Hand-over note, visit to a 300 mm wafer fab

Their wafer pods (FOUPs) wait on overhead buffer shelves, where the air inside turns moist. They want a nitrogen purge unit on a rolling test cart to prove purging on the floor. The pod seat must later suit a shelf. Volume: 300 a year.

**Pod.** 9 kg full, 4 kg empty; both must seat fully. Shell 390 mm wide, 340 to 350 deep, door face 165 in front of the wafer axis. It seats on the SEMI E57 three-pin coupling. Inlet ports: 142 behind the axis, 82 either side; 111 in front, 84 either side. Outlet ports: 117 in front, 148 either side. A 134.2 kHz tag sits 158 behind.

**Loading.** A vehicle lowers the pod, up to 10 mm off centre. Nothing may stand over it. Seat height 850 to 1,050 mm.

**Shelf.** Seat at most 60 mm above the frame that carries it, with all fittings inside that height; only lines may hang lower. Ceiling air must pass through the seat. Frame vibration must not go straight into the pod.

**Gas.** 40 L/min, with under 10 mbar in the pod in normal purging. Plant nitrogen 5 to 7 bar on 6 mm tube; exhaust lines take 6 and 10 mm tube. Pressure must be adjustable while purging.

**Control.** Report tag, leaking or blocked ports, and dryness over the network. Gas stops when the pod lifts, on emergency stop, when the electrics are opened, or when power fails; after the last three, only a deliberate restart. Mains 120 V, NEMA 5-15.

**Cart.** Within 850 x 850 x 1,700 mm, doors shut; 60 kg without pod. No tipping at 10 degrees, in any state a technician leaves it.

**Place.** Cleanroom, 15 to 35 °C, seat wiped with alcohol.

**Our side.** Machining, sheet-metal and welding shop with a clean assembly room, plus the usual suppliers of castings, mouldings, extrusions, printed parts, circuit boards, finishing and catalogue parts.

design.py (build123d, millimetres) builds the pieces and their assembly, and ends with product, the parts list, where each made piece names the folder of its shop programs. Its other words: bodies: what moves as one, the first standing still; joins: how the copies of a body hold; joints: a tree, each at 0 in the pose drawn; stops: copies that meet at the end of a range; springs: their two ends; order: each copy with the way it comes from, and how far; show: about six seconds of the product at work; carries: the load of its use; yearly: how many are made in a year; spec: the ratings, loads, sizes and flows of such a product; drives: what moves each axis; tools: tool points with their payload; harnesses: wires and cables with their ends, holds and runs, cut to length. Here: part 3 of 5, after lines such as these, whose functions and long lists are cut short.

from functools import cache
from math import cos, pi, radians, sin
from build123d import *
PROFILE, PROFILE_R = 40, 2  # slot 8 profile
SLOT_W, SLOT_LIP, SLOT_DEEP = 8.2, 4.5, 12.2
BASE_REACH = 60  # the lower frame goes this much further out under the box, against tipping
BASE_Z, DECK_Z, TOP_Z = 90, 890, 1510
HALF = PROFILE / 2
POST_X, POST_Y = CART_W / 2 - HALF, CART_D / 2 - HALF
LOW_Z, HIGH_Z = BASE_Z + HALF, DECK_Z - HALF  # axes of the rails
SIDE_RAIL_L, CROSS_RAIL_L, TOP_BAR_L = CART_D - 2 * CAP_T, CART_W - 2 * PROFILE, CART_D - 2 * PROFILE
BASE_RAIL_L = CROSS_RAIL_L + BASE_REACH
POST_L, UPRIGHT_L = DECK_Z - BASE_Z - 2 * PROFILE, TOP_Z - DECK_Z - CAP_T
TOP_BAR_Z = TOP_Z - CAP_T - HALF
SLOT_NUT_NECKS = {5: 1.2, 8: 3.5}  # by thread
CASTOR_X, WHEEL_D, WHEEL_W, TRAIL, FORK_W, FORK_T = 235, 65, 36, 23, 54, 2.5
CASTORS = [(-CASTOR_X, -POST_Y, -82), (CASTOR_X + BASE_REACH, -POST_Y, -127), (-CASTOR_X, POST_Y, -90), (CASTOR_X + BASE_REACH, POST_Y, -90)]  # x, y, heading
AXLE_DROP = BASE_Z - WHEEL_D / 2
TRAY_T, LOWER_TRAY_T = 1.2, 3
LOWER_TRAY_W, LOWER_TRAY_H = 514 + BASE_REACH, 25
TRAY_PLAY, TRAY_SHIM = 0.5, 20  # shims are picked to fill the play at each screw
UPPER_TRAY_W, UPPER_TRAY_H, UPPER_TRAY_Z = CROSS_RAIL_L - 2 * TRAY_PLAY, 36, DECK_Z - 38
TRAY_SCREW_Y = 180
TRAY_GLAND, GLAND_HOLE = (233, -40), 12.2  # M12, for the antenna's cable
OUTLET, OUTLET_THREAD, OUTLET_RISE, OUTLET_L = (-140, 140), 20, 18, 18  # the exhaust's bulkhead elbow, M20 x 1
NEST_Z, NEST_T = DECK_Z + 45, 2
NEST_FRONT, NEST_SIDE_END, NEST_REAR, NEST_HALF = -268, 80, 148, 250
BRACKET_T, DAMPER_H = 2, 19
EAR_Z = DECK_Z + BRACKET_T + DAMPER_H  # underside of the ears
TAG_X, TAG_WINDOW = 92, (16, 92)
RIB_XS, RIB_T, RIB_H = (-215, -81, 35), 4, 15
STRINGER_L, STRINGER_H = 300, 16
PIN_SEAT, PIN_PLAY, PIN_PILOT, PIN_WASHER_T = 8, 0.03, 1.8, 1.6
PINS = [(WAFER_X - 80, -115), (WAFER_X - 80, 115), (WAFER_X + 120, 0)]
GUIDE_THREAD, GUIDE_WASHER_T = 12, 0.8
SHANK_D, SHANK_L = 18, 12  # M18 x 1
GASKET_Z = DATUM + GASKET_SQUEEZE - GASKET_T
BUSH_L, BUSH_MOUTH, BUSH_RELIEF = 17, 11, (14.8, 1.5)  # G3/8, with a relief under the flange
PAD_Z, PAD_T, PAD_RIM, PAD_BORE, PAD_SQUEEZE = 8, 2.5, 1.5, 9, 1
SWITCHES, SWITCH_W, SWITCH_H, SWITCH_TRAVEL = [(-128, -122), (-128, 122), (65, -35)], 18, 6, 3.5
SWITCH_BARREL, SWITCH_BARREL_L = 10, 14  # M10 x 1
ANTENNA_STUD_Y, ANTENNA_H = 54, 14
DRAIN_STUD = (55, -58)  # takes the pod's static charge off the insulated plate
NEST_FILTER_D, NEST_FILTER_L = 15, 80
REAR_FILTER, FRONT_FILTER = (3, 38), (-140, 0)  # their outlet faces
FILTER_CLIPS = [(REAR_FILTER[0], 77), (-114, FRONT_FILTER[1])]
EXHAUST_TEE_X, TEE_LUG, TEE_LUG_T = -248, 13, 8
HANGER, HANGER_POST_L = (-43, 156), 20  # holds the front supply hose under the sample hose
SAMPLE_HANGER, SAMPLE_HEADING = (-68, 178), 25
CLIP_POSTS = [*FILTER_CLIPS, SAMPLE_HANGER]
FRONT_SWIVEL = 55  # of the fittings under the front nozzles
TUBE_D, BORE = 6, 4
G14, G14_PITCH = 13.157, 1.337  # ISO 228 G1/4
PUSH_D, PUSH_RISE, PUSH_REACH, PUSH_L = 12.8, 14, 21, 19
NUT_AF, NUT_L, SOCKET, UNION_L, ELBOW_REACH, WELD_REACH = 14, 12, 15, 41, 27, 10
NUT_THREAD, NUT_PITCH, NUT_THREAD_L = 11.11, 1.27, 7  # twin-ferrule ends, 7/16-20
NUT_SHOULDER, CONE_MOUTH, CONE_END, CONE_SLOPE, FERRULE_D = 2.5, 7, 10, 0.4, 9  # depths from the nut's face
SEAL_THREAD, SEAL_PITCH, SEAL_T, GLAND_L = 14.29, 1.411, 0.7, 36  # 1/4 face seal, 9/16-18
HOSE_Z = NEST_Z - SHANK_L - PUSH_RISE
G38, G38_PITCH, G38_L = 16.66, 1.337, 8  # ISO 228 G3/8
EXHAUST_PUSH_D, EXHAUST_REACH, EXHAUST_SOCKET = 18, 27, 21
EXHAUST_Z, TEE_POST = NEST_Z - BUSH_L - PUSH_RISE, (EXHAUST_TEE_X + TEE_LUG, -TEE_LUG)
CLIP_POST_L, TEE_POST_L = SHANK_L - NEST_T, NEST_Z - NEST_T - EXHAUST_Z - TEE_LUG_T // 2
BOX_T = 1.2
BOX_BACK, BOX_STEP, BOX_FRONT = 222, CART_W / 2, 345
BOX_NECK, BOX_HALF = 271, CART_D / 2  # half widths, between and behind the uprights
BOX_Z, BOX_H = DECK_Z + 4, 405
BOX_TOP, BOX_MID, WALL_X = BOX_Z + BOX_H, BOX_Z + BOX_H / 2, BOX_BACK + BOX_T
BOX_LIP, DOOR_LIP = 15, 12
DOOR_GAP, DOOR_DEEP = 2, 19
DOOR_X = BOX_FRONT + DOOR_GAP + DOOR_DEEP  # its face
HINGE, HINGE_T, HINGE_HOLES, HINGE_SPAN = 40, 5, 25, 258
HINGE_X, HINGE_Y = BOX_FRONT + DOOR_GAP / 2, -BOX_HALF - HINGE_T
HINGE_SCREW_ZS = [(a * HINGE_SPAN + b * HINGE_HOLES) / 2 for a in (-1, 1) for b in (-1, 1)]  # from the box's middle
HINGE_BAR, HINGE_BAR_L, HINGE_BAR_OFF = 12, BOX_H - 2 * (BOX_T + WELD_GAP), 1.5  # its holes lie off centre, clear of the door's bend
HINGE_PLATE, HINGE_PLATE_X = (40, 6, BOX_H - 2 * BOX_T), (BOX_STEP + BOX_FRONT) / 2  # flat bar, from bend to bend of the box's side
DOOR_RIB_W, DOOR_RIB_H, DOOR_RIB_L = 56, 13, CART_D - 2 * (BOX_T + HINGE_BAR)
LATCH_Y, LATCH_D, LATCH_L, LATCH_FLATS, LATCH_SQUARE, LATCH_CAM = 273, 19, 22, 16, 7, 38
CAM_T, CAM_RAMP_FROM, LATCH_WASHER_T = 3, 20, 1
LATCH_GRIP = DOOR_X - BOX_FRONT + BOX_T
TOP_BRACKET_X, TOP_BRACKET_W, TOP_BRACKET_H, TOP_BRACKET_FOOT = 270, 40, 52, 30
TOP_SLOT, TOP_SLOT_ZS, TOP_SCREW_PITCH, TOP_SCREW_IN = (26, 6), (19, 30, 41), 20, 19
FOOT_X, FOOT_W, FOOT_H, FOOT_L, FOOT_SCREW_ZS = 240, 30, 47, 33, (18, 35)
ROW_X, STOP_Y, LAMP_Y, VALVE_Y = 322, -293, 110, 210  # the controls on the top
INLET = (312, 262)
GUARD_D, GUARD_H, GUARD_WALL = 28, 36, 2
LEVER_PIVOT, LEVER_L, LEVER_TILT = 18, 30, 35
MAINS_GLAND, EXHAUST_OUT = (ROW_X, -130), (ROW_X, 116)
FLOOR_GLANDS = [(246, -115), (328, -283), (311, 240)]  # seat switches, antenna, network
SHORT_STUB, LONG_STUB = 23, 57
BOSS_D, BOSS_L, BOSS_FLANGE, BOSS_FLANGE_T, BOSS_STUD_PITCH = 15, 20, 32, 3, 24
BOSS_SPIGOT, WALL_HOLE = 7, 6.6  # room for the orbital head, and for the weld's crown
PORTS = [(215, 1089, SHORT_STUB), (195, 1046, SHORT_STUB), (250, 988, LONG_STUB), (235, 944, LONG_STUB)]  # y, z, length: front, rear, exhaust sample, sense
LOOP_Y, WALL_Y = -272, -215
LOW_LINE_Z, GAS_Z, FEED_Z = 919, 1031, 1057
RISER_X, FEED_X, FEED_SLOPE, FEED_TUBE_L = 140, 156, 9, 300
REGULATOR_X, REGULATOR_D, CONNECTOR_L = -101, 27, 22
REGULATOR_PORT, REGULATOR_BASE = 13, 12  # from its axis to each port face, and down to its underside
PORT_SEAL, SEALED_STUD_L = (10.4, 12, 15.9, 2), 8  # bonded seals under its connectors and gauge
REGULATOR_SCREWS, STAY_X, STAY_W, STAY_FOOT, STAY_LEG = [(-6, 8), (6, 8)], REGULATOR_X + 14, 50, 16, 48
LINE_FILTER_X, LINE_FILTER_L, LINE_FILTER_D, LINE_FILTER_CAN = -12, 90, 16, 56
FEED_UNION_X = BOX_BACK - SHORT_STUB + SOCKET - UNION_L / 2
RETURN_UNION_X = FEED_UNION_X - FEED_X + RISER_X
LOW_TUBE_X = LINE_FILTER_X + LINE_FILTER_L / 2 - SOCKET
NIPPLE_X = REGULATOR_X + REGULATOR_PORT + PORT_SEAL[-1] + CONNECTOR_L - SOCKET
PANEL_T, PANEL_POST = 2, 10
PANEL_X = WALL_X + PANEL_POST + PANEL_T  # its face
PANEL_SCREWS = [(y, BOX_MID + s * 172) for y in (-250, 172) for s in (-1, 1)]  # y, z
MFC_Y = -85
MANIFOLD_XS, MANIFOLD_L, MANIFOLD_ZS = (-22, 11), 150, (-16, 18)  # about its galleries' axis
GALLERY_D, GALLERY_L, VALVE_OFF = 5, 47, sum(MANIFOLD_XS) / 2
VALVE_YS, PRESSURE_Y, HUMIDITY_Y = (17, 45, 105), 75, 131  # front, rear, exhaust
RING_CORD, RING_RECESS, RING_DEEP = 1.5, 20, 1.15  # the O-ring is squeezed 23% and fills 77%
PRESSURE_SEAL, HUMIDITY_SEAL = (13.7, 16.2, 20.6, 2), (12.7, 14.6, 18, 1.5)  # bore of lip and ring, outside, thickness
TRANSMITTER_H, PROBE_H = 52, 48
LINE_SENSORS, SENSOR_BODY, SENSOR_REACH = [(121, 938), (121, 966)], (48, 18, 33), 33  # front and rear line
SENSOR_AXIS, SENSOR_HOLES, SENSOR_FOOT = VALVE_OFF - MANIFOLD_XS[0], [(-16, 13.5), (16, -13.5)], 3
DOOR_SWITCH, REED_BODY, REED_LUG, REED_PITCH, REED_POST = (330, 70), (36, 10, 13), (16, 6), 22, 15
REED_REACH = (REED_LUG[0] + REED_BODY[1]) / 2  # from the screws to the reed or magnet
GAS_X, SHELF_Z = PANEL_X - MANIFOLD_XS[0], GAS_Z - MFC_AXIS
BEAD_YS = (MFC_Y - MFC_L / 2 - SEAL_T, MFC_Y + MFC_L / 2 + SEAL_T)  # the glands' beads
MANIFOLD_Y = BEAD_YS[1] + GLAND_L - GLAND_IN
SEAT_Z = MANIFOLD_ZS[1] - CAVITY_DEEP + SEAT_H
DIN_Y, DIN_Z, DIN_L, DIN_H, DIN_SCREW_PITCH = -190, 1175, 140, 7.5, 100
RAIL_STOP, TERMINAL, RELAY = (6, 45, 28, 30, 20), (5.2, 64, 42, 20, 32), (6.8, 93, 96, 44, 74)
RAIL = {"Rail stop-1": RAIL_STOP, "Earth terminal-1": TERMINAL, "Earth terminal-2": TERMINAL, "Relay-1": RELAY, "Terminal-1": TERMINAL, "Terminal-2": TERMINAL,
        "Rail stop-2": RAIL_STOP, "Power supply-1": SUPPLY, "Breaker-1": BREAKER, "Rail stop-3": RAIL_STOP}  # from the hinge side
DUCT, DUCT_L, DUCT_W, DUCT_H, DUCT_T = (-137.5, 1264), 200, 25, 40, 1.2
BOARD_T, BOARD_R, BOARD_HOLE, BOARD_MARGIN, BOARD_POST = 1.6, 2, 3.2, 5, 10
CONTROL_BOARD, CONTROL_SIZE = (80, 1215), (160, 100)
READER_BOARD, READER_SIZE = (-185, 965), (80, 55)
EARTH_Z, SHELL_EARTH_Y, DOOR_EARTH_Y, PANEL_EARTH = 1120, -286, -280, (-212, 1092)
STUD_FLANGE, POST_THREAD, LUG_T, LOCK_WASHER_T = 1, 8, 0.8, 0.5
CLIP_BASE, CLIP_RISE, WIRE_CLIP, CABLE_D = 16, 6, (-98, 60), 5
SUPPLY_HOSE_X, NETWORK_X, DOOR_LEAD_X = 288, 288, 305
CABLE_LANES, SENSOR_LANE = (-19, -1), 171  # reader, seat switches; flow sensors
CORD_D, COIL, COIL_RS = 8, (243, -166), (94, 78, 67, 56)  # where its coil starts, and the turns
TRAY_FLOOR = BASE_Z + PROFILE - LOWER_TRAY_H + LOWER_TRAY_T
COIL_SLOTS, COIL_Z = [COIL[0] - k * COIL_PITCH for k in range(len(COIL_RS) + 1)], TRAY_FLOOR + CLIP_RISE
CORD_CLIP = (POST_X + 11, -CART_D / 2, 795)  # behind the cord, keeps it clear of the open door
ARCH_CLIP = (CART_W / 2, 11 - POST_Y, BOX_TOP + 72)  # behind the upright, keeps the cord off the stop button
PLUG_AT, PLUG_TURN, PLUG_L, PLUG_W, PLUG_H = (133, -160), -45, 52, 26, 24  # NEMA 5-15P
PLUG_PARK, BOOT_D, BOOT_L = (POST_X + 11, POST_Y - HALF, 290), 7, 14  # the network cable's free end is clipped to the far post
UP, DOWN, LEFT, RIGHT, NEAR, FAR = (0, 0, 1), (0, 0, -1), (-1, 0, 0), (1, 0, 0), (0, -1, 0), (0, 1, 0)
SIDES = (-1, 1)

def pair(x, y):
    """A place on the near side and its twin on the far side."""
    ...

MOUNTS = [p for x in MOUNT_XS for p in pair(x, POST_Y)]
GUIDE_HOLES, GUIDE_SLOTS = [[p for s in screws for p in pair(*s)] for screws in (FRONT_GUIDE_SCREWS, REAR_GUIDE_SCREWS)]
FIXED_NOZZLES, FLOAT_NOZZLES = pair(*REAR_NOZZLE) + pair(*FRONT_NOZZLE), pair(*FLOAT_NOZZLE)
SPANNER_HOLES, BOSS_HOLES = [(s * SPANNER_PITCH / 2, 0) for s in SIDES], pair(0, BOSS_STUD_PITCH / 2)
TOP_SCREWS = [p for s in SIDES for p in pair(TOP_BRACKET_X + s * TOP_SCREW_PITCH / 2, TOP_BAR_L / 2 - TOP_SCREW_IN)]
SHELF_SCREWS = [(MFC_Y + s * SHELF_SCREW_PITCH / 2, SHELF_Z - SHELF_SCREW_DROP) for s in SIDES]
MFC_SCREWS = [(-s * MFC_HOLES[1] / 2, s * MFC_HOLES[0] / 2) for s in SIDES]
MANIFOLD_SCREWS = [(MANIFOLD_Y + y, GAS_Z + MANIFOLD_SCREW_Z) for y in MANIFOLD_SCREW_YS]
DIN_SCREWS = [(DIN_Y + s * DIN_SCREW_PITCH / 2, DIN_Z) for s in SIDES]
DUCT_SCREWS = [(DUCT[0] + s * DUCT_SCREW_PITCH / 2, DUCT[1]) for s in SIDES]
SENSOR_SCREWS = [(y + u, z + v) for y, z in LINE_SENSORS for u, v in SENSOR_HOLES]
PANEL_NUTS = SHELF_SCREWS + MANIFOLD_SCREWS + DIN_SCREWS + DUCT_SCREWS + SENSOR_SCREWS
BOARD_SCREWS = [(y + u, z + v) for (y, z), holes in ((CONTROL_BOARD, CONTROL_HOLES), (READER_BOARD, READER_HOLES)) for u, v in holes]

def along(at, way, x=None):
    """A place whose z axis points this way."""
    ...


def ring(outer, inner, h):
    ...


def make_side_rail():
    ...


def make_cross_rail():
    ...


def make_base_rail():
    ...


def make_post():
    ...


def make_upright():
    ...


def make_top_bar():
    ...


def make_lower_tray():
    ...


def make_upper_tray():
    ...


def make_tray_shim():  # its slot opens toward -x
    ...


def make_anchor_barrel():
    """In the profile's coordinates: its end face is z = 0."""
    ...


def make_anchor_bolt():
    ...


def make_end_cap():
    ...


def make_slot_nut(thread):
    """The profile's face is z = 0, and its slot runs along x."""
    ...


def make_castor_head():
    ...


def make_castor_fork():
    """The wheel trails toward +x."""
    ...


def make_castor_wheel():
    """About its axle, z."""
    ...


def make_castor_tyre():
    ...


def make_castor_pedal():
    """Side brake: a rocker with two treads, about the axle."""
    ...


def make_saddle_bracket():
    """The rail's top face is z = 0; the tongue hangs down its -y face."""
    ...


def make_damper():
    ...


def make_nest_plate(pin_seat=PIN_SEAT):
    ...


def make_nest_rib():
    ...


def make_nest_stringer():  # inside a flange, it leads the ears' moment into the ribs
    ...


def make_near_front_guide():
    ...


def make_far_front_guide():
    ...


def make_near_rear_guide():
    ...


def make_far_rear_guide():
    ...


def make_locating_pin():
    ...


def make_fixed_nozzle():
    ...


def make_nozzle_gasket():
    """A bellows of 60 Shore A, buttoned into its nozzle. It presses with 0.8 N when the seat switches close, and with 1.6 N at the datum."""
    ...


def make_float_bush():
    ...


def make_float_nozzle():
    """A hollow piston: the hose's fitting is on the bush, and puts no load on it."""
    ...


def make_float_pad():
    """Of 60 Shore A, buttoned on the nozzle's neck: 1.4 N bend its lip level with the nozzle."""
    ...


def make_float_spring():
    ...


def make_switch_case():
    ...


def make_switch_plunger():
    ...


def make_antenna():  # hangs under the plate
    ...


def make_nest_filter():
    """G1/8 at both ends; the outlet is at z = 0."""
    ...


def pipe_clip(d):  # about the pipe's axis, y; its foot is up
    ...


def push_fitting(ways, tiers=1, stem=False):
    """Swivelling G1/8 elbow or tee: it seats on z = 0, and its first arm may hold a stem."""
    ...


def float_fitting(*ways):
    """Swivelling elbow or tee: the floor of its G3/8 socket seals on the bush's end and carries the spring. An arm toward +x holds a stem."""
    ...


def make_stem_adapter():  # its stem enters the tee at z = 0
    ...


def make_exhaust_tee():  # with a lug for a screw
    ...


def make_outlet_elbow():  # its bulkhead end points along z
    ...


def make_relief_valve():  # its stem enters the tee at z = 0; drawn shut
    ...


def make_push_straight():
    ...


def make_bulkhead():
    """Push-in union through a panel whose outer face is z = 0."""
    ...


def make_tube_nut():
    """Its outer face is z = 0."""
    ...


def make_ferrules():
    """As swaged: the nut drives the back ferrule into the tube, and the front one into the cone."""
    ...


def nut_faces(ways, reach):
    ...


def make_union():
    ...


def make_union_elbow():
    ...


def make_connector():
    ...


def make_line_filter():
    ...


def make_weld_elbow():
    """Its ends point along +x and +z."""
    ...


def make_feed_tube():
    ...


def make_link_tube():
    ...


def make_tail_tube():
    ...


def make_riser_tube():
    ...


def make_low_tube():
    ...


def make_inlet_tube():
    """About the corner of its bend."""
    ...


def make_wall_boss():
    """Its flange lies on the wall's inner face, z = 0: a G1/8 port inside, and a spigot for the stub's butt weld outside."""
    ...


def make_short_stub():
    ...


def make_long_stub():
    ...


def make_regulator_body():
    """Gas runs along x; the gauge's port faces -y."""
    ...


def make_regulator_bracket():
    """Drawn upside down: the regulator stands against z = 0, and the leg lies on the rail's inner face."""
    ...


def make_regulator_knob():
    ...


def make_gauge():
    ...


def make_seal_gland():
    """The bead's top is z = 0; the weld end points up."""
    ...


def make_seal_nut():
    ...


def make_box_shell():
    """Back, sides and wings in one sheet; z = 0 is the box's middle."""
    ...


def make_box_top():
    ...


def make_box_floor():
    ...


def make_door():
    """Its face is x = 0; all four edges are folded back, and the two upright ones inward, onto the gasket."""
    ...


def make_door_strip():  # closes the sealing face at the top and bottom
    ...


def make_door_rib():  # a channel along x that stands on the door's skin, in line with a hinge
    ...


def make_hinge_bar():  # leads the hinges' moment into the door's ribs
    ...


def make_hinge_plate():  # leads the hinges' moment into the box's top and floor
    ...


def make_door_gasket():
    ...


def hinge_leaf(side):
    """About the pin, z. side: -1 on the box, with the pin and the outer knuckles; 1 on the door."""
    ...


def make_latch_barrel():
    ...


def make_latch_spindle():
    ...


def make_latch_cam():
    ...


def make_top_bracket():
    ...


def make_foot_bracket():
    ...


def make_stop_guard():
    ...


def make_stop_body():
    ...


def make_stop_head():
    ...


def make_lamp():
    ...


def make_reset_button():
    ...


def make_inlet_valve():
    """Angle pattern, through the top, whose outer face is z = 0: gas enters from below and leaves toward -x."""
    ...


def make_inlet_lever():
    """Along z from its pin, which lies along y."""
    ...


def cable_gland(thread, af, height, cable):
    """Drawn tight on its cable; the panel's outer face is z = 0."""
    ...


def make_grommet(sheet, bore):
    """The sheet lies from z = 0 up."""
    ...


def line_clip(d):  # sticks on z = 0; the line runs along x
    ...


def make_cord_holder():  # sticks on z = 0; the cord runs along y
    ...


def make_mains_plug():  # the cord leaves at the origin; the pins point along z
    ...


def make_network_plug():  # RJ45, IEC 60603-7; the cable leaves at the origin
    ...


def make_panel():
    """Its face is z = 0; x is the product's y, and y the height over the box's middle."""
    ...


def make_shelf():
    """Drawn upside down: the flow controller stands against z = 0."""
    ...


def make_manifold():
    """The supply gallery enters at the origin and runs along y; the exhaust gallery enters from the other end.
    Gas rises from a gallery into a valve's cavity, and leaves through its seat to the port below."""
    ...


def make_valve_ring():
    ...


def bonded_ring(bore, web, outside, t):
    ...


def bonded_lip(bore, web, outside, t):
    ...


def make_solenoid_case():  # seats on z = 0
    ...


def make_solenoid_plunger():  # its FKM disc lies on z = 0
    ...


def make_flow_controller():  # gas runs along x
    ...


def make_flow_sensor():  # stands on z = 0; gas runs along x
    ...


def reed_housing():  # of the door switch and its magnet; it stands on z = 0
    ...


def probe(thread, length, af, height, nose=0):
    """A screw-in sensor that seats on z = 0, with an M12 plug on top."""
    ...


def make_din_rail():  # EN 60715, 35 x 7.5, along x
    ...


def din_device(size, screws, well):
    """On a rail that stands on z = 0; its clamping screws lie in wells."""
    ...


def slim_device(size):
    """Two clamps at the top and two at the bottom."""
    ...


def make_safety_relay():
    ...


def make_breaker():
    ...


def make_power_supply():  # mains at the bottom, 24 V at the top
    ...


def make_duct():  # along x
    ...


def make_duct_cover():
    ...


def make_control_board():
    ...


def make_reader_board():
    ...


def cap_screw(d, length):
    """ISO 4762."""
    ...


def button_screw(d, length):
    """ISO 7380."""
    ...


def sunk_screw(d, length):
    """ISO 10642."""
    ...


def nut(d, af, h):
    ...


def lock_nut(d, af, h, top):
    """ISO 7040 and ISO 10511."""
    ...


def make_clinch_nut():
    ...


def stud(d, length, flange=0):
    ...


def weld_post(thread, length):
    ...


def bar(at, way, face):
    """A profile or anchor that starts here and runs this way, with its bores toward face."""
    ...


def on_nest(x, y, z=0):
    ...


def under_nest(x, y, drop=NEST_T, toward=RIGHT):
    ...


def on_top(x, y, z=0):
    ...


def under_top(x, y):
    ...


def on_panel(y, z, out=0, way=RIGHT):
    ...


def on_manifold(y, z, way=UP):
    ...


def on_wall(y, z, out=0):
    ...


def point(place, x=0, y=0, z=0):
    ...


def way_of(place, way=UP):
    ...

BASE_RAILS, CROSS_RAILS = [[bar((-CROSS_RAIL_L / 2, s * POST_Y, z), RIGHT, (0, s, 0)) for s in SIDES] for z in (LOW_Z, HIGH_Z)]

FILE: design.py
POSTS = [bar((x * POST_X, s * POST_Y, BASE_Z + PROFILE), UP, (0, s, 0)) for x in SIDES for s in SIDES]
UPRIGHTS = [bar((POST_X, s * POST_Y, DECK_Z), UP, (0, s, 0)) for s in SIDES]
TOP_BAR = bar((POST_X, -TOP_BAR_L / 2, TOP_BAR_Z), FAR, RIGHT)
ANCHORS = [p * end for places, length in ((BASE_RAILS, BASE_RAIL_L), (CROSS_RAILS, CROSS_RAIL_L), (POSTS, POST_L), ([TOP_BAR], TOP_BAR_L)) for p in places for end in (Pos(), Pos(0, 0, length) * Rot(0, 180, 0))] + UPRIGHTS
RAIL_ENDS = [(-POST_X, LOW_Z), (POST_X + BASE_REACH, LOW_Z), (-POST_X, HIGH_Z), (POST_X, HIGH_Z)]
END_CAPS = [along((x, s * SIDE_RAIL_L / 2, z), (0, s, 0), RIGHT) for s in SIDES for x, z in RAIL_ENDS] + [p * Pos(0, 0, UPRIGHT_L) for p in UPRIGHTS]
CASTOR_HEADS = [Pos(x, y, BASE_Z) * Rot(0, 0, heading) for x, y, heading in CASTORS]
AXLES = [p * along((TRAIL, 0, -AXLE_DROP), FAR) for p in CASTOR_HEADS]
SADDLES = [along((x, y, DECK_Z), UP, RIGHT if y < 0 else LEFT) for x, y in MOUNTS]
FOOT_NUTS = [along((x, y, DECK_Z), UP, LEFT) for x, y in pair(FOOT_X, POST_Y)]
TRAY_NUTS = [along((s * CROSS_RAIL_L / 2, y, HIGH_Z), (-s, 0, 0), FAR) for s in SIDES for y in (-TRAY_SCREW_Y, TRAY_SCREW_Y)]
UPRIGHT_NUTS = [along((POST_X, s * TOP_BAR_L / 2, BOX_TOP + TOP_SLOT_ZS[-1]), (0, -s, 0), UP) for s in SIDES]
FOOT_SCREWS = [along((FOOT_X, s * BOX_NECK, DECK_Z + z), (0, s, 0)) for s in SIDES for z in FOOT_SCREW_ZS]
HINGES = [Pos(HINGE_X, HINGE_Y, BOX_MID + s * HINGE_SPAN / 2) for s in SIDES]
HINGE_SCREWS = [along((HINGE_X + s * HINGE_HOLES / 2, -BOX_HALF, BOX_MID + z), NEAR) for s in SIDES for z in HINGE_SCREW_ZS]  # box, then door
BEHIND_SHEET = along((0, 0, -BOX_T), DOWN)
LATCH = along((DOOR_X, LATCH_Y, BOX_MID), RIGHT, FAR)
STOP, INLET_VALVE = on_top(ROW_X, STOP_Y, GUARD_WALL), on_top(ROW_X, VALVE_Y)
BULKHEADS = [on_top(*INLET), along((*EXHAUST_OUT, BOX_Z), DOWN)]
SIGNAL_GLANDS = [along((x, y, BOX_Z), DOWN, FAR) for x, y in FLOOR_GLANDS] + [along((*TRAY_GLAND, UPPER_TRAY_Z), DOWN, FAR)]
SIGNAL_GLAND_NUTS = [p * along((0, 0, -sheet), DOWN) for p, sheet in zip(SIGNAL_GLANDS, (BOX_T, BOX_T, BOX_T, TRAY_T))]
STUBS = [on_wall(WALL_Y, FEED_Z)] + [on_wall(y, z) for y, z, _ in PORTS]  # feed, front, rear, exhaust sample, sense
STUB_TUBES = [p * along((0, 0, -BOSS_SPIGOT), DOWN) for p in STUBS]
BOSS_STUDS = [p * Pos(hole) for p in STUBS for hole in BOSS_HOLES]
STUB_FITTINGS = [STUBS[k] * Pos(0, 0, BOSS_L) for k in (0, 3, 4)]
STUB_ELBOWS = [STUBS[k] * Pos(0, 0, BOSS_L) * Rot(0, 0, -90) for k in (1, 2)]
PORT_ELBOWS = [Pos(BOX_BACK - length + SOCKET - ELBOW_REACH, y, z) for y, z, length in PORTS[:3]]
FEED_WAY = (-cos(radians(FEED_SLOPE)), 0, -sin(radians(FEED_SLOPE)))
WELD_ELBOWS = [along((RISER_X, LOOP_Y, LOW_LINE_Z), UP, LEFT), along((RISER_X, LOOP_Y, GAS_Z), FAR, DOWN), along((RISER_X, WALL_Y, GAS_Z), RIGHT, NEAR),
               along((FEED_X, LOOP_Y, FEED_Z), FAR, FEED_WAY), along((FEED_X, WALL_Y, FEED_Z), RIGHT, NEAR)]
WELD_ENDS = [p * Pos(0, 0, WELD_REACH) for p in WELD_ELBOWS]
FEED_TUBE = along((FEED_X, LOOP_Y, FEED_Z), FEED_WAY, FAR) * Pos(0, 0, WELD_REACH)
UNIONS = [along((RETURN_UNION_X, WALL_Y, GAS_Z), LEFT, UP), along((FEED_UNION_X, WALL_Y, FEED_Z), LEFT, UP), FEED_TUBE * Pos(0, 0, FEED_TUBE_L - SOCKET + UNION_L / 2),
          along((BOX_BACK - LONG_STUB + SOCKET - UNION_L / 2, *PORTS[3][:2]), LEFT, UP)]
REGULATOR = Pos(REGULATOR_X, LOOP_Y, LOW_LINE_Z)
PORT_SEALS = [REGULATOR * along((0, 0, 0), way, x) * Pos(0, 0, REGULATOR_PORT) for way, x in ((LEFT, UP), (RIGHT, UP), (NEAR, RIGHT))]
*CONNECTORS, GAUGE = [p * Pos(0, 0, PORT_SEAL[-1]) for p in PORT_SEALS]
STAY_NUT = along((STAY_X, HALF - POST_Y, HIGH_Z), FAR, RIGHT)
LINE_FILTER = along((LINE_FILTER_X, LOOP_Y, LOW_LINE_Z), RIGHT, UP)
NUT_FACES = {f"{name}-{k}": [place * face for face in nut_faces(ways, reach)]
             for name, places, ways, reach in (("Union", UNIONS, (DOWN, UP), UNION_L / 2), ("Port elbow", PORT_ELBOWS, (RIGHT, DOWN), ELBOW_REACH),
                                               ("Tube connector", CONNECTORS, (UP,), CONNECTOR_L), ("Line filter", [LINE_FILTER], (DOWN, UP), LINE_FILTER_L / 2))
             for k, place in enumerate(places, 1)}
TUBE_ENDS = [(fitting, place) for fitting, places in NUT_FACES.items() for place in places]
BEADS = [along((GAS_X, y, GAS_Z), (0, s, 0), RIGHT) for y, s in zip(BEAD_YS, SIDES)]
FLOW_SENSORS = [on_panel(*p) for p in LINE_SENSORS]
MANIFOLD_FITTINGS = [on_manifold(y, MANIFOLD_ZS[0], DOWN) for y in VALVE_YS[:2]]
MANIFOLD_ELBOWS = [on_manifold(y, MANIFOLD_ZS[0], DOWN) for y in (VALVE_YS[2], PRESSURE_Y)] + [along((GAS_X, MANIFOLD_Y + MANIFOLD_L, GAS_Z), FAR, RIGHT)]
PRESSURE_SEAT, HUMIDITY_SEAT = on_manifold(PRESSURE_Y, MANIFOLD_ZS[1]), on_manifold(HUMIDITY_Y, MANIFOLD_ZS[1]) * Pos(-VALVE_OFF, 0)
TRANSMITTER, HUMIDITY_PROBE = PRESSURE_SEAT * Pos(0, 0, PRESSURE_SEAL[-1]), HUMIDITY_SEAT * Pos(0, 0, HUMIDITY_SEAL[-1])
NEST_FILTERS = [along((*REAR_FILTER, HOSE_Z), FAR, RIGHT), along((*FRONT_FILTER, HOSE_Z), RIGHT, FAR)]
FILTER_INLETS = [p * Pos(0, 0, NEST_FILTER_L) for p in NEST_FILTERS]
NEST_ELBOWS = [under_nest(*FIXED_NOZZLES[3], SHANK_L) * Rot(0, 0, FRONT_SWIVEL), FILTER_INLETS[1]]
DOUBLE_ELBOW = NEST_FILTERS[0] * Rot(180, 0, 0)
BRANCH_TEES = [under_nest(*FIXED_NOZZLES[1], SHANK_L, FAR), NEST_FILTERS[1] * Rot(180, 0, 0)]
RELIEF_TEES = [under_nest(*FIXED_NOZZLES[0], SHANK_L, FAR), under_nest(*FIXED_NOZZLES[2], SHANK_L) * Rot(0, 0, -FRONT_SWIVEL)]
FLOAT_ELBOW, FLOAT_TEE = [Pos(*p, EXHAUST_Z) for p in FLOAT_NOZZLES]
STEM_ADAPTER = FLOAT_TEE * along((EXHAUST_REACH, 0, 0), RIGHT)
EXHAUST_TEE = Pos(EXHAUST_TEE_X, 0, EXHAUST_Z)
OUTLET_ELBOW = along((*OUTLET, UPPER_TRAY_Z + TRAY_T + OUTLET_RISE), DOWN, FAR)
HOSE_HANGERS = [on_nest(*HANGER, -NEST_T - HANGER_POST_L - PUSH_RISE), Pos(*SAMPLE_HANGER, HOSE_Z) * Rot(0, 0, SAMPLE_HEADING - 90)]
REED = under_top(*DOOR_SWITCH) * Pos(0, 0, REED_POST)
MAGNET = along((DOOR_X - BOX_T, DOOR_SWITCH[1], point(REED, z=REED_BODY[2] / 2 + REED_REACH)[2]), LEFT, NEAR)
REED_SCREWS, MAGNET_STUDS = [[place * Pos(s * REED_PITCH / 2, 0) for s in SIDES] for place in (REED, MAGNET)]
EARTH_STUDS = [along((BOX_STEP + BOX_T, SHELL_EARTH_Y, EARTH_Z), RIGHT), along((DOOR_X - BOX_T, DOOR_EARTH_Y, EARTH_Z), LEFT)]
EARTH_LUGS = [p * Pos(0, 0, STUD_FLANGE) for p in EARTH_STUDS] + [on_panel(*PANEL_EARTH)]
HOSE_CLIPS = [under_top(SUPPLY_HOSE_X, y) for y in (110, 5, -100, -205)] + [along((SUPPLY_HOSE_X, BOX_T - BOX_NECK, z), FAR, DOWN) for z in (1220, 1150)]
CABLE_CLIPS = [*[along((PANEL_X, y, z), RIGHT, UP) for y in CABLE_LANES for z in (GAS_Z - 35, GAS_Z + 70)],
               on_panel(-75, 950), on_panel(-60, 928), along((PANEL_X, -35, 1170), RIGHT, UP),
               *[along((NETWORK_X, BOX_NECK - BOX_T, z), NEAR, UP) for z in (GAS_Z, GAS_Z + 110)]]
LEAD_CLIPS = [*[under_top(DOOR_LEAD_X, y) for y in (-10, -95, -165, -245)], *[along((PANEL_X, SENSOR_LANE, z), RIGHT, UP) for z in (GAS_Z + 22, GAS_Z + 90)],
              along((BOX_STEP + BOX_T, STOP_Y, 1170), RIGHT, UP)]
WIRE_CLIPS = [under_nest(WIRE_CLIP[0], -s * WIRE_CLIP[1], toward=NEAR) for s in SIDES]
EARTH_CLIPS = [along((BOX_STEP + BOX_T, SHELL_EARTH_Y, EARTH_Z - 40), RIGHT, DOWN), along((DOOR_X - BOX_T, DOOR_EARTH_Y, EARTH_Z - 40), LEFT, UP)]
CORD_CLIPS = [along(CORD_CLIP, NEAR, DOWN) * Rot(0, 0, -5), along(ARCH_CLIP, RIGHT, NEAR) * Rot(0, 0, 20)]
PLUG = Pos(*PLUG_AT, TRAY_FLOOR + PLUG_H / 2) * Rot(0, 0, PLUG_TURN) * along((0, 0, 0), RIGHT, UP)
NETWORK_PLUG = Pos(PLUG_PARK) * along((0, -CLIP_RISE, -5), UP, LEFT)
RAIL_WIDTHS = [size[0] for size in RAIL.values()]
ON_RAIL = {copy: on_panel(DIN_Y - sum(RAIL_WIDTHS) / 2 + sum(RAIL_WIDTHS[:k]) + RAIL_WIDTHS[k] / 2, DIN_Z) for k, copy in enumerate(RAIL)}


def on_rail(name):
    return [place for copy, place in ON_RAIL.items() if copy.startswith(name)]


def at(places, piece):
    return [place * piece for place in places]


if __name__ == "__main__":
    slot_nut, clinch_nut, push_elbow = make_slot_nut(5), make_clinch_nut(), push_fitting([RIGHT])
    push_straight, terminal = make_push_straight(), slim_device(TERMINAL)
    assembly = Compound(children=[
        *at([along((x, -SIDE_RAIL_L / 2, z), FAR, RIGHT) for x, z in RAIL_ENDS], make_side_rail()),  # Side rail
        *at(BASE_RAILS, make_base_rail()),  # Base rail
        *at(CROSS_RAILS, make_cross_rail()),  # Cross rail
        *at(POSTS, make_post()),  # Post
        *at(UPRIGHTS, make_upright()),  # Upright
        TOP_BAR * make_top_bar(),  # Top bar-1
        *at(ANCHORS, make_anchor_barrel()),  # Anchor barrel
        *at(ANCHORS, make_anchor_bolt()),  # Anchor bolt
        *at(END_CAPS, make_end_cap()),  # End cap
        *at([along((x, y, BASE_Z), DOWN, (-x, 0, 0)) for x, y, _ in CASTORS], make_slot_nut(8)),  # Castor slot nut
        *at(CASTOR_HEADS, make_castor_head()),  # Castor head
        *at(CASTOR_HEADS, make_castor_fork()),  # Castor fork
        *at(AXLES, make_castor_wheel()),  # Castor wheel
        *at(AXLES, make_castor_tyre()),  # Castor tyre
        *at([p * Pos(TRAIL, -FORK_W / 2 - 0.1, -AXLE_DROP) for p in CASTOR_HEADS], make_castor_pedal()),  # Castor pedal
        Pos(BASE_REACH / 2, 0, BASE_Z + PROFILE - LOWER_TRAY_H) * make_lower_tray(),  # Lower tray-1
        Pos(0, 0, UPPER_TRAY_Z) * make_upper_tray(),  # Upper tray-1
        *at(TRAY_NUTS, slot_nut),  # Tray slot nut
        *at([along(p.position, way_of(p), UP) for p in TRAY_NUTS], make_tray_shim()),  # Tray shim
        *at([p * Pos(0, 0, TRAY_PLAY + TRAY_T) for p in TRAY_NUTS], button_screw(5, 12)),  # Tray screw

        *at(SADDLES, slot_nut),  # Saddle slot nut
        *at(SADDLES, make_saddle_bracket()),  # Saddle bracket
        *at([p * Pos(0, 0, BRACKET_T) for p in SADDLES], make_damper()),  # Damper
        *at([Pos(x, y, EAR_Z + NEST_T) for x, y in MOUNTS], cap_screw(4, 8)),  # Damper screw
        on_nest(0, 0) * make_nest_plate(),  # Nest plate-1
        *at([along((x - RIB_T / 2, 0, NEST_Z - NEST_T), RIGHT, FAR) for x in RIB_XS], make_nest_rib()),  # Nest rib
        *at([along((NEST_SIDE_END - STRINGER_L / 2, s * (NEST_HALF - NEST_T), NEST_Z - 2 * NEST_T), (0, -s, 0), (s, 0, 0)) for s in SIDES], make_nest_stringer()),  # Nest stringer
        on_nest(0, 0) * make_near_front_guide(),  # Near front guide-1
        on_nest(0, 0) * make_far_front_guide(),  # Far front guide-1
        on_nest(0, 0) * make_near_rear_guide(),  # Near rear guide-1
        on_nest(0, 0) * make_far_rear_guide(),  # Far rear guide-1
        *at([under_nest(*p) for p in GUIDE_HOLES + GUIDE_SLOTS], ring(9, 4.3, GUIDE_WASHER_T)),  # Guide washer
        *at([under_nest(*p, NEST_T + GUIDE_WASHER_T) for p in GUIDE_HOLES + GUIDE_SLOTS], cap_screw(4, 12)),  # Guide screw
        *at([on_nest(*p) for p in PINS], make_locating_pin()),  # Locating pin
        *at([under_nest(*p) for p in PINS], ring(12, 6.4, PIN_WASHER_T)),  # Pin washer
        *at([under_nest(*p, NEST_T + PIN_WASHER_T, FAR) for p in PINS], lock_nut(6, 10, 5.2, 7)),  # Pin nut
        *at([on_nest(*p) for p in FIXED_NOZZLES], make_fixed_nozzle()),  # Fixed nozzle
        *at([on_nest(*p, GASKET_Z) for p in FIXED_NOZZLES], make_nozzle_gasket()),  # Nozzle gasket
        *at([on_nest(*p) for p in FLOAT_NOZZLES], make_float_bush()),  # Float bush
        *at([on_nest(*p, -BUSH_L) for p in FLOAT_NOZZLES], make_float_spring()),  # Float spring

        *at([on_nest(*p) for p in FLOAT_NOZZLES], make_float_nozzle()),  # Float nozzle
        *at([on_nest(*p, PAD_Z) for p in FLOAT_NOZZLES], make_float_pad()),  # Float pad
        FLOAT_ELBOW * float_fitting(LEFT),  # Float elbow-1
        FLOAT_TEE * float_fitting(LEFT, RIGHT),  # Float tee-1
        STEM_ADAPTER * make_stem_adapter(),  # Stem adapter-1
        *at([under_nest(*p) for p in FIXED_NOZZLES], nut(SHANK_D, 24, 4)),  # Nozzle nut
        *at([under_nest(*p) for p in FLOAT_NOZZLES], nut(G38, 22, 5)),  # Bush nut
        *at([on_nest(*p) for p in SWITCHES], make_switch_case()),  # Seat switch
        *at([on_nest(*p) for p in SWITCHES], make_switch_plunger()),  # Seat switch plunger
        *at([under_nest(*p, toward=FAR) for p in SWITCHES], nut(SWITCH_BARREL, 14, 3)),  # Seat switch nut
        on_nest(TAG_X, 0, -NEST_T) * make_antenna(),  # Antenna-1
        *at([under_nest(*p) for p in pair(TAG_X, ANTENNA_STUD_Y)], stud(3, 8, 4.5)),  # Antenna stud
        *at([under_nest(*p, NEST_T + 3) for p in pair(TAG_X, ANTENNA_STUD_Y)], lock_nut(3, 5.5, 2.4, 4)),  # Antenna nut
        under_nest(*DRAIN_STUD) * stud(3, 8, 4.5),  # Drain stud-1
        under_nest(*DRAIN_STUD, NEST_T + STUD_FLANGE + LUG_T) * lock_nut(3, 5.5, 2.4, 4),  # Drain nut-1
        *at([under_nest(*p) for p in CLIP_POSTS], weld_post(3, CLIP_POST_L)),  # Clip standoff
        *at([Pos(*p, HOSE_Z) * Rot(0, 0, turn) for p, turn in zip(FILTER_CLIPS, (0, 90))], pipe_clip(NEST_FILTER_D)),  # Filter clip
        under_nest(*HANGER) * weld_post(3, HANGER_POST_L),  # Hanger standoff-1
        *at(HOSE_HANGERS, pipe_clip(TUBE_D)),  # Hose hanger
        *at([under_nest(*p, SHANK_L + 2) for p in CLIP_POSTS] + [under_nest(*HANGER, NEST_T + HANGER_POST_L + 2)], cap_screw(3, 8)),  # Clip screw
        *at(NEST_FILTERS, make_nest_filter()),  # Nest filter
        FILTER_INLETS[0] * push_straight,  # Filter fitting-1
        *at(NEST_ELBOWS, push_elbow),  # Nest elbow
        *at(BRANCH_TEES, push_fitting([LEFT, RIGHT])),  # Branch tee
        DOUBLE_ELBOW * push_fitting([RIGHT], tiers=2),  # Double elbow-1
        *at(RELIEF_TEES, push_fitting([LEFT, RIGHT], stem=True)),  # Relief tee
        *at([p * along((-PUSH_REACH, 0, PUSH_RISE), LEFT) for p in RELIEF_TEES], make_relief_valve()),  # Relief valve
        under_nest(*TEE_POST) * weld_post(3, TEE_POST_L),  # Tee standoff-1
        EXHAUST_TEE * make_exhaust_tee(),  # Exhaust tee-1
        under_nest(*TEE_POST, NEST_T + TEE_POST_L + TEE_LUG_T) * cap_screw(3, 12),  # Tee screw-1
        OUTLET_ELBOW * make_outlet_elbow(),  # Outlet elbow-1
        along((*OUTLET, UPPER_TRAY_Z), DOWN) * nut(OUTLET_THREAD, 24, 4),  # Outlet nut-1

        Pos(0, 0, BOX_MID) * make_box_shell(),  # Box shell-1
        Pos(0, 0, BOX_TOP) * make_box_top(),  # Box top-1
        Pos(0, 0, BOX_Z) * make_box_floor(),  # Box floor-1
        Pos(DOOR_X, 0, BOX_MID) * make_door(),  # Door-1
        *at([along((DOOR_X - DOOR_DEEP, 0, BOX_MID + s * (BOX_H - DOOR_LIP) / 2), RIGHT, FAR) for s in SIDES], make_door_strip()),  # Door strip
        Pos(BOX_FRONT, 0, BOX_MID) * make_door_gasket(),  # Door gasket-1
        *at(HINGES, hinge_leaf(-1)),  # Box hinge leaf
        *at(HINGES, hinge_leaf(1)),  # Door hinge leaf
        Pos(HINGE_PLATE_X, BOX_T + HINGE_PLATE[1] / 2 - BOX_HALF, BOX_MID) * make_hinge_plate(),  # Hinge plate-1
        Pos(HINGE_X + HINGE_HOLES / 2 - HINGE_BAR_OFF, BOX_T + HINGE_BAR / 2 - BOX_HALF, BOX_MID) * make_hinge_bar(),  # Hinge bar-1
        *at([along((DOOR_X - BOX_T - DOOR_RIB_H, 0, p.position.Z), RIGHT, FAR) for p in HINGES], make_door_rib()),  # Door rib
        *at([p * Pos(0, 0, HINGE_T) for p in HINGE_SCREWS], sunk_screw(4, 12)),  # Hinge screw
        LATCH * make_latch_barrel(),  # Latch barrel-1
        LATCH * make_latch_spindle(),  # Latch spindle-1
        LATCH * make_latch_cam(),  # Latch cam-1
        LATCH * along((0, 0, -LATCH_GRIP - CAM_T), DOWN) * ring(12, 4.3, LATCH_WASHER_T),  # Latch washer-1
        LATCH * along((0, 0, -LATCH_GRIP - CAM_T - LATCH_WASHER_T), DOWN) * button_screw(4, 8),  # Latch screw-1
        LATCH * BEHIND_SHEET * nut(LATCH_D, 22, 3),  # Latch nut-1
        *at([p * Pos(0, 0, -REED_POST) for p in REED_SCREWS], weld_post(4, REED_POST)),  # Door switch post
        REED * reed_housing(),  # Door switch-1
        *at([p * Pos(0, 0, REED_LUG[1]) for p in REED_SCREWS], button_screw(4, 12)),  # Door switch screw
        *at(MAGNET_STUDS, stud(4, 12, 5.5)),  # Door magnet stud
        MAGNET * reed_housing(),  # Door magnet-1
        *at([p * Pos(0, 0, REED_LUG[1]) for p in MAGNET_STUDS], lock_nut(4, 7, 3.2, 5)),  # Door magnet nut
        *at([along((TOP_BRACKET_X, s * TOP_BAR_L / 2, BOX_TOP), UP, (-s, 0, 0)) for s in SIDES], make_top_bracket()),  # Top bracket
        *at([under_top(*p) for p in TOP_SCREWS], clinch_nut),  # Top nut
        *at([on_top(*p, BRACKET_T) for p in TOP_SCREWS], button_screw(4, 8)),  # Top screw
        *at([along((FOOT_X, s * BOX_NECK, DECK_Z), UP, (s, 0, 0)) for s in SIDES], make_foot_bracket()),  # Foot bracket
        *at([p * BEHIND_SHEET for p in FOOT_SCREWS], clinch_nut),  # Foot nut
        *at([p * Pos(0, 0, BRACKET_T) for p in FOOT_SCREWS], button_screw(4, 8)),  # Foot screw
        *at(FOOT_NUTS + UPRIGHT_NUTS, slot_nut),  # Box slot nut
        *at([p * Pos(0, 0, BRACKET_T) for p in FOOT_NUTS + UPRIGHT_NUTS], button_screw(5, 12)),  # Box screw
        on_top(ROW_X, STOP_Y) * make_stop_guard(),  # Stop guard-1
        STOP * make_stop_body(),  # Stop button-1
        STOP * make_stop_head(),  # Stop button head-1
        under_top(ROW_X, STOP_Y) * nut(16, 19, 2.5),  # Stop button nut-1
        on_top(ROW_X, LAMP_Y) * make_lamp(),  # Run lamp-1
        on_top(ROW_X, LAMP_Y) * make_reset_button(),  # Reset button-1
        under_top(ROW_X, LAMP_Y) * nut(22, 27, 3),  # Run lamp nut-1
        INLET_VALVE * make_inlet_valve(),  # Inlet valve-1
        INLET_VALVE * Pos(0, 0, LEVER_PIVOT) * Rot(0, LEVER_TILT - 90, 0) * make_inlet_lever(),  # Inlet lever-1
        INLET_VALVE * nut(12, 17, 4),  # Inlet valve nut-1
        *at(BULKHEADS, make_bulkhead()),  # Bulkhead
        *at([p * BEHIND_SHEET for p in BULKHEADS], nut(14, 17, 2.5)),  # Bulkhead nut
        on_top(*MAINS_GLAND) * cable_gland(16, 19, 23, CORD_D),  # Mains gland-1
        under_top(*MAINS_GLAND) * nut(16, 19, 2.8),  # Mains gland nut-1
        *at(SIGNAL_GLANDS, cable_gland(12, 15, 21, CABLE_D)),  # Signal gland
        *at(SIGNAL_GLAND_NUTS, nut(12, 15, 2.8)),  # Signal gland nut
        *at(EARTH_STUDS, stud(4, 12, 5.5)),  # Earth stud
        *at([p * Pos(0, 0, LUG_T) for p in EARTH_LUGS], ring(8, 4.3, LOCK_WASHER_T)),  # Earth washer
        *at([p * Pos(0, 0, LUG_T + LOCK_WASHER_T) for p in EARTH_LUGS], nut(4, 7, 3.2)),  # Earth nut
        *at(EARTH_CLIPS, line_clip(3)),  # Earth clip
        *at(HOSE_CLIPS, line_clip(TUBE_D)),  # Hose clip
        *at(CABLE_CLIPS, line_clip(CABLE_D)),  # Cable clip
        *at(WIRE_CLIPS, line_clip(2)),  # Wire clip
        *at(LEAD_CLIPS, line_clip(3)),  # Lead clip
        PLUG * make_mains_plug(),  # Mains plug-1
        Pos(sum(COIL_SLOTS) / len(COIL_SLOTS), COIL[1], TRAY_FLOOR) * make_cord_holder(),  # Cord holder-1
        *at(CORD_CLIPS, line_clip(CORD_D)),  # Cord clip
        NETWORK_PLUG * make_network_plug(),  # Network plug-1
        along(PLUG_PARK, NEAR, UP) * line_clip(BOOT_D),  # Plug clip-1

        *at(STUBS, make_wall_boss()),  # Wall boss
        *at([p * Pos(0, 0, -BOX_T) for p in BOSS_STUDS], stud(3, 10)),  # Boss stud
        *at([p * Pos(0, 0, BOSS_FLANGE_T) for p in BOSS_STUDS], lock_nut(3, 5.5, 2.4, 4)),  # Boss nut
        *at(STUB_TUBES[:3], make_short_stub()),  # Short stub
        *at(STUB_TUBES[3:], make_long_stub()),  # Long stub
        *at(STUB_FITTINGS, push_straight),  # Stub fitting
        *at(STUB_ELBOWS, push_elbow),  # Stub elbow
        on_wall(WALL_Y, GAS_Z, -BOX_T) * make_grommet(BOX_T, TUBE_D),  # Wall grommet-1
        *at(PORT_ELBOWS, make_union_elbow()),  # Port elbow
        *at(UNIONS, make_union()),  # Union
        *at(WELD_ELBOWS, make_weld_elbow()),  # Weld elbow
        FEED_TUBE * make_feed_tube(),  # Feed tube-1
        WELD_ENDS[0] * make_riser_tube(),  # Riser tube-1
        *at([WELD_ENDS[1], WELD_ENDS[3], along((NIPPLE_X, LOOP_Y, LOW_LINE_Z), RIGHT)], make_link_tube()),  # Link tube
        *at([WELD_ENDS[2], WELD_ENDS[4]], make_tail_tube()),  # Tail tube
        along((LOW_TUBE_X, LOOP_Y, LOW_LINE_Z), RIGHT) * make_low_tube(),  # Low tube-1
        LINE_FILTER * make_line_filter(),  # Line filter-1
        REGULATOR * make_regulator_body(),  # Regulator-1
        REGULATOR * make_regulator_knob(),  # Regulator knob-1
        *at(PORT_SEALS, bonded_ring(*PORT_SEAL)),  # Port seal ring
        *at(PORT_SEALS, bonded_lip(*PORT_SEAL)),  # Port seal lip
        GAUGE * make_gauge(),  # Gauge-1
        *at(CONNECTORS, make_connector()),  # Tube connector
        *at([place for _, place in TUBE_ENDS], make_ferrules()),  # Ferrule pair
        *at([place for _, place in TUBE_ENDS], make_tube_nut()),  # Tube nut
        along((STAY_X, HALF - POST_Y, LOW_LINE_Z - REGULATOR_BASE), DOWN, LEFT) * make_regulator_bracket(),  # Regulator bracket-1
        *at([REGULATOR * along((x, y, -REGULATOR_BASE - BRACKET_T), DOWN) for x, y in REGULATOR_SCREWS], cap_screw(3, 8)),  # Regulator screw
        STAY_NUT * slot_nut,  # Bracket slot nut-1
        STAY_NUT * Pos(0, 0, BRACKET_T) * button_screw(5, 12),  # Bracket screw-1

        *at([on_wall(*p) for p in PANEL_SCREWS], weld_post(4, PANEL_POST)),  # Panel post
        on_panel(0, BOX_MID) * make_panel(),  # Panel-1
        *at([on_panel(*p) for p in PANEL_SCREWS], button_screw(4, 8)),  # Panel screw
        *at([on_panel(*p, -PANEL_T, LEFT) for p in PANEL_NUTS], clinch_nut),  # Panel nut
        on_panel(*PANEL_EARTH, -PANEL_T) * stud(4, 12),  # Panel stud-1
        along((PANEL_X, MFC_Y, SHELF_Z), DOWN, FAR) * make_shelf(),  # Shelf-1
        *at([on_panel(*p, BRACKET_T) for p in SHELF_SCREWS], button_screw(4, 8)),  # Shelf screw
        along((GAS_X, MFC_Y, SHELF_Z), UP, FAR) * make_flow_controller(),  # Flow controller-1
        *at([along((GAS_X + x, MFC_Y + y, SHELF_Z - BRACKET_T), DOWN) for x, y in MFC_SCREWS], cap_screw(4, 8)),  # Flow controller screw
        *at([p * Pos(0, 0, -SEAL_T) for p in BEADS], ring(11.9, 5.6, SEAL_T)),  # Seal gasket
        *at(BEADS, make_seal_gland()),  # Seal gland
        *at(BEADS, make_seal_nut()),  # Seal nut
        Pos(GAS_X, WALL_Y, GAS_Z) * make_inlet_tube(),  # Inlet tube-1
        Pos(GAS_X, MANIFOLD_Y, GAS_Z) * make_manifold(),  # Manifold-1
        *at([on_panel(*p, MANIFOLD_XS[1] - MANIFOLD_XS[0]) for p in MANIFOLD_SCREWS], cap_screw(4, 40)),  # Manifold screw
        *at([on_manifold(y, MANIFOLD_ZS[1] - RING_DEEP / 2) for y in VALVE_YS], make_valve_ring()),  # Valve O-ring
        *at([on_manifold(y, MANIFOLD_ZS[1]) for y in VALVE_YS], make_solenoid_case()),  # Solenoid
        *at([on_manifold(y, SEAT_Z) for y in VALVE_YS], make_solenoid_plunger()),  # Solenoid plunger
        *at(MANIFOLD_ELBOWS, push_elbow),  # Manifold elbow
        *at(MANIFOLD_FITTINGS, push_straight),  # Manifold fitting
        *at(FLOW_SENSORS, make_flow_sensor()),  # Flow sensor
        *at([on_panel(*p, SENSOR_FOOT) for p in SENSOR_SCREWS], button_screw(4, 8)),  # Flow sensor screw
        PRESSURE_SEAT * bonded_ring(*PRESSURE_SEAL),  # Transmitter seal ring-1
        PRESSURE_SEAT * bonded_lip(*PRESSURE_SEAL),  # Transmitter seal lip-1
        TRANSMITTER * probe(G14, 12, 22, TRANSMITTER_H),  # Pressure transmitter-1
        HUMIDITY_SEAT * bonded_ring(*HUMIDITY_SEAL),  # Probe seal ring-1
        HUMIDITY_SEAT * bonded_lip(*HUMIDITY_SEAL),  # Probe seal lip-1
        HUMIDITY_PROBE * probe(12, 10, 19, PROBE_H, 11),  # Humidity probe-1
        on_panel(DIN_Y, DIN_Z) * make_din_rail(),  # Device rail-1
        *at([on_panel(*p, 1) for p in DIN_SCREWS], button_screw(4, 8)),  # Device rail screw
        *at(on_rail("Rail stop"), din_device(RAIL_STOP, [(0, 0)], 4)),  # Rail stop
        *at(on_rail("Earth terminal"), terminal),  # Earth terminal
        ON_RAIL["Relay-1"] * make_safety_relay(),  # Relay-1
        *at(on_rail("Terminal"), terminal),  # Terminal
        ON_RAIL["Power supply-1"] * make_power_supply(),  # Power supply-1
        ON_RAIL["Breaker-1"] * make_breaker(),  # Breaker-1
        on_panel(*DUCT) * make_duct(),  # Duct-1
        *at([on_panel(*p, DUCT_T) for p in DUCT_SCREWS], button_screw(4, 8)),  # Duct screw
        on_panel(*DUCT) * make_duct_cover(),  # Duct cover-1
        *at([on_panel(*p, -PANEL_T) for p in BOARD_SCREWS], ring(4.2, 3, BOARD_POST)),  # Board standoff
        on_panel(*CONTROL_BOARD, BOARD_POST - PANEL_T) * make_control_board(),  # Control board-1
        on_panel(*READER_BOARD, BOARD_POST - PANEL_T) * make_reader_board(),  # Reader board-1
        *at([on_panel(*p, BOARD_POST - PANEL_T + BOARD_T) for p in BOARD_SCREWS], button_screw(3, 6)),  # Board screw
    ])


# ---- Pieces
STAINLESS, GAS_STEEL, BRIGHT, BLACK = "stainless steel 304", "stainless steel 316L", "stainless", "black plastic"


def made(material, finish, *names):
    return {name: {"folder": name.lower().replace(" ", "_"), "material": material, "finish": finish} for name in names}


def standard(size, *names):
    return {name: {"bought": size, "finish": BRIGHT} for name in names}


def bought(name, material, finish, grams, *threads):
    return {"bought": name, "material": material, "finish": finish, "grams": grams, **({"threads": list(threads)} if threads else {})}


def male(d, pitch, start, end, place=Pos()):
    return {"male": True, "d": d, "pitch": pitch, "from": point(place, z=start), "to": point(place, z=end)}


def female(*sizes):
    return {**male(*sizes), "male": False}


def panel_nut(d, pitch, af, h, grams):
    return bought(f"thin panel nut M{d}x{pitch}, hexagon {af}, {h} thick", "brass", "nickel", grams, female(d, pitch, 0, h))


def t_nut(d, pitch):
    return bought(f"T-slot nut for profile, slot 8, M{d}, steel", "mild steel", "zinc steel", 14, female(d, pitch, SLOT_NUT_NECKS[d] - SLOT_LIP, -6.4 - SLOT_LIP))


def stud_entry(d, pitch, length, grams):
    return bought(f"weld stud M{d} x {length}, ISO 13918 PT, stainless", STAINLESS, BRIGHT, grams, male(d, pitch, STUD_FLANGE, length))


def post_entry(d, pitch, length, grams):
    return bought(f"tapped weld stud {2 * d} x {length}, M{d}, for capacitor discharge, stainless", STAINLESS, BRIGHT, grams, female(d, pitch, length, length - POST_THREAD))


def nut_threads(ways, reach):
    return [male(NUT_THREAD, NUT_PITCH, -CONE_MOUTH, -CONE_MOUTH - NUT_THREAD_L, face) for face in nut_faces(ways, reach)]
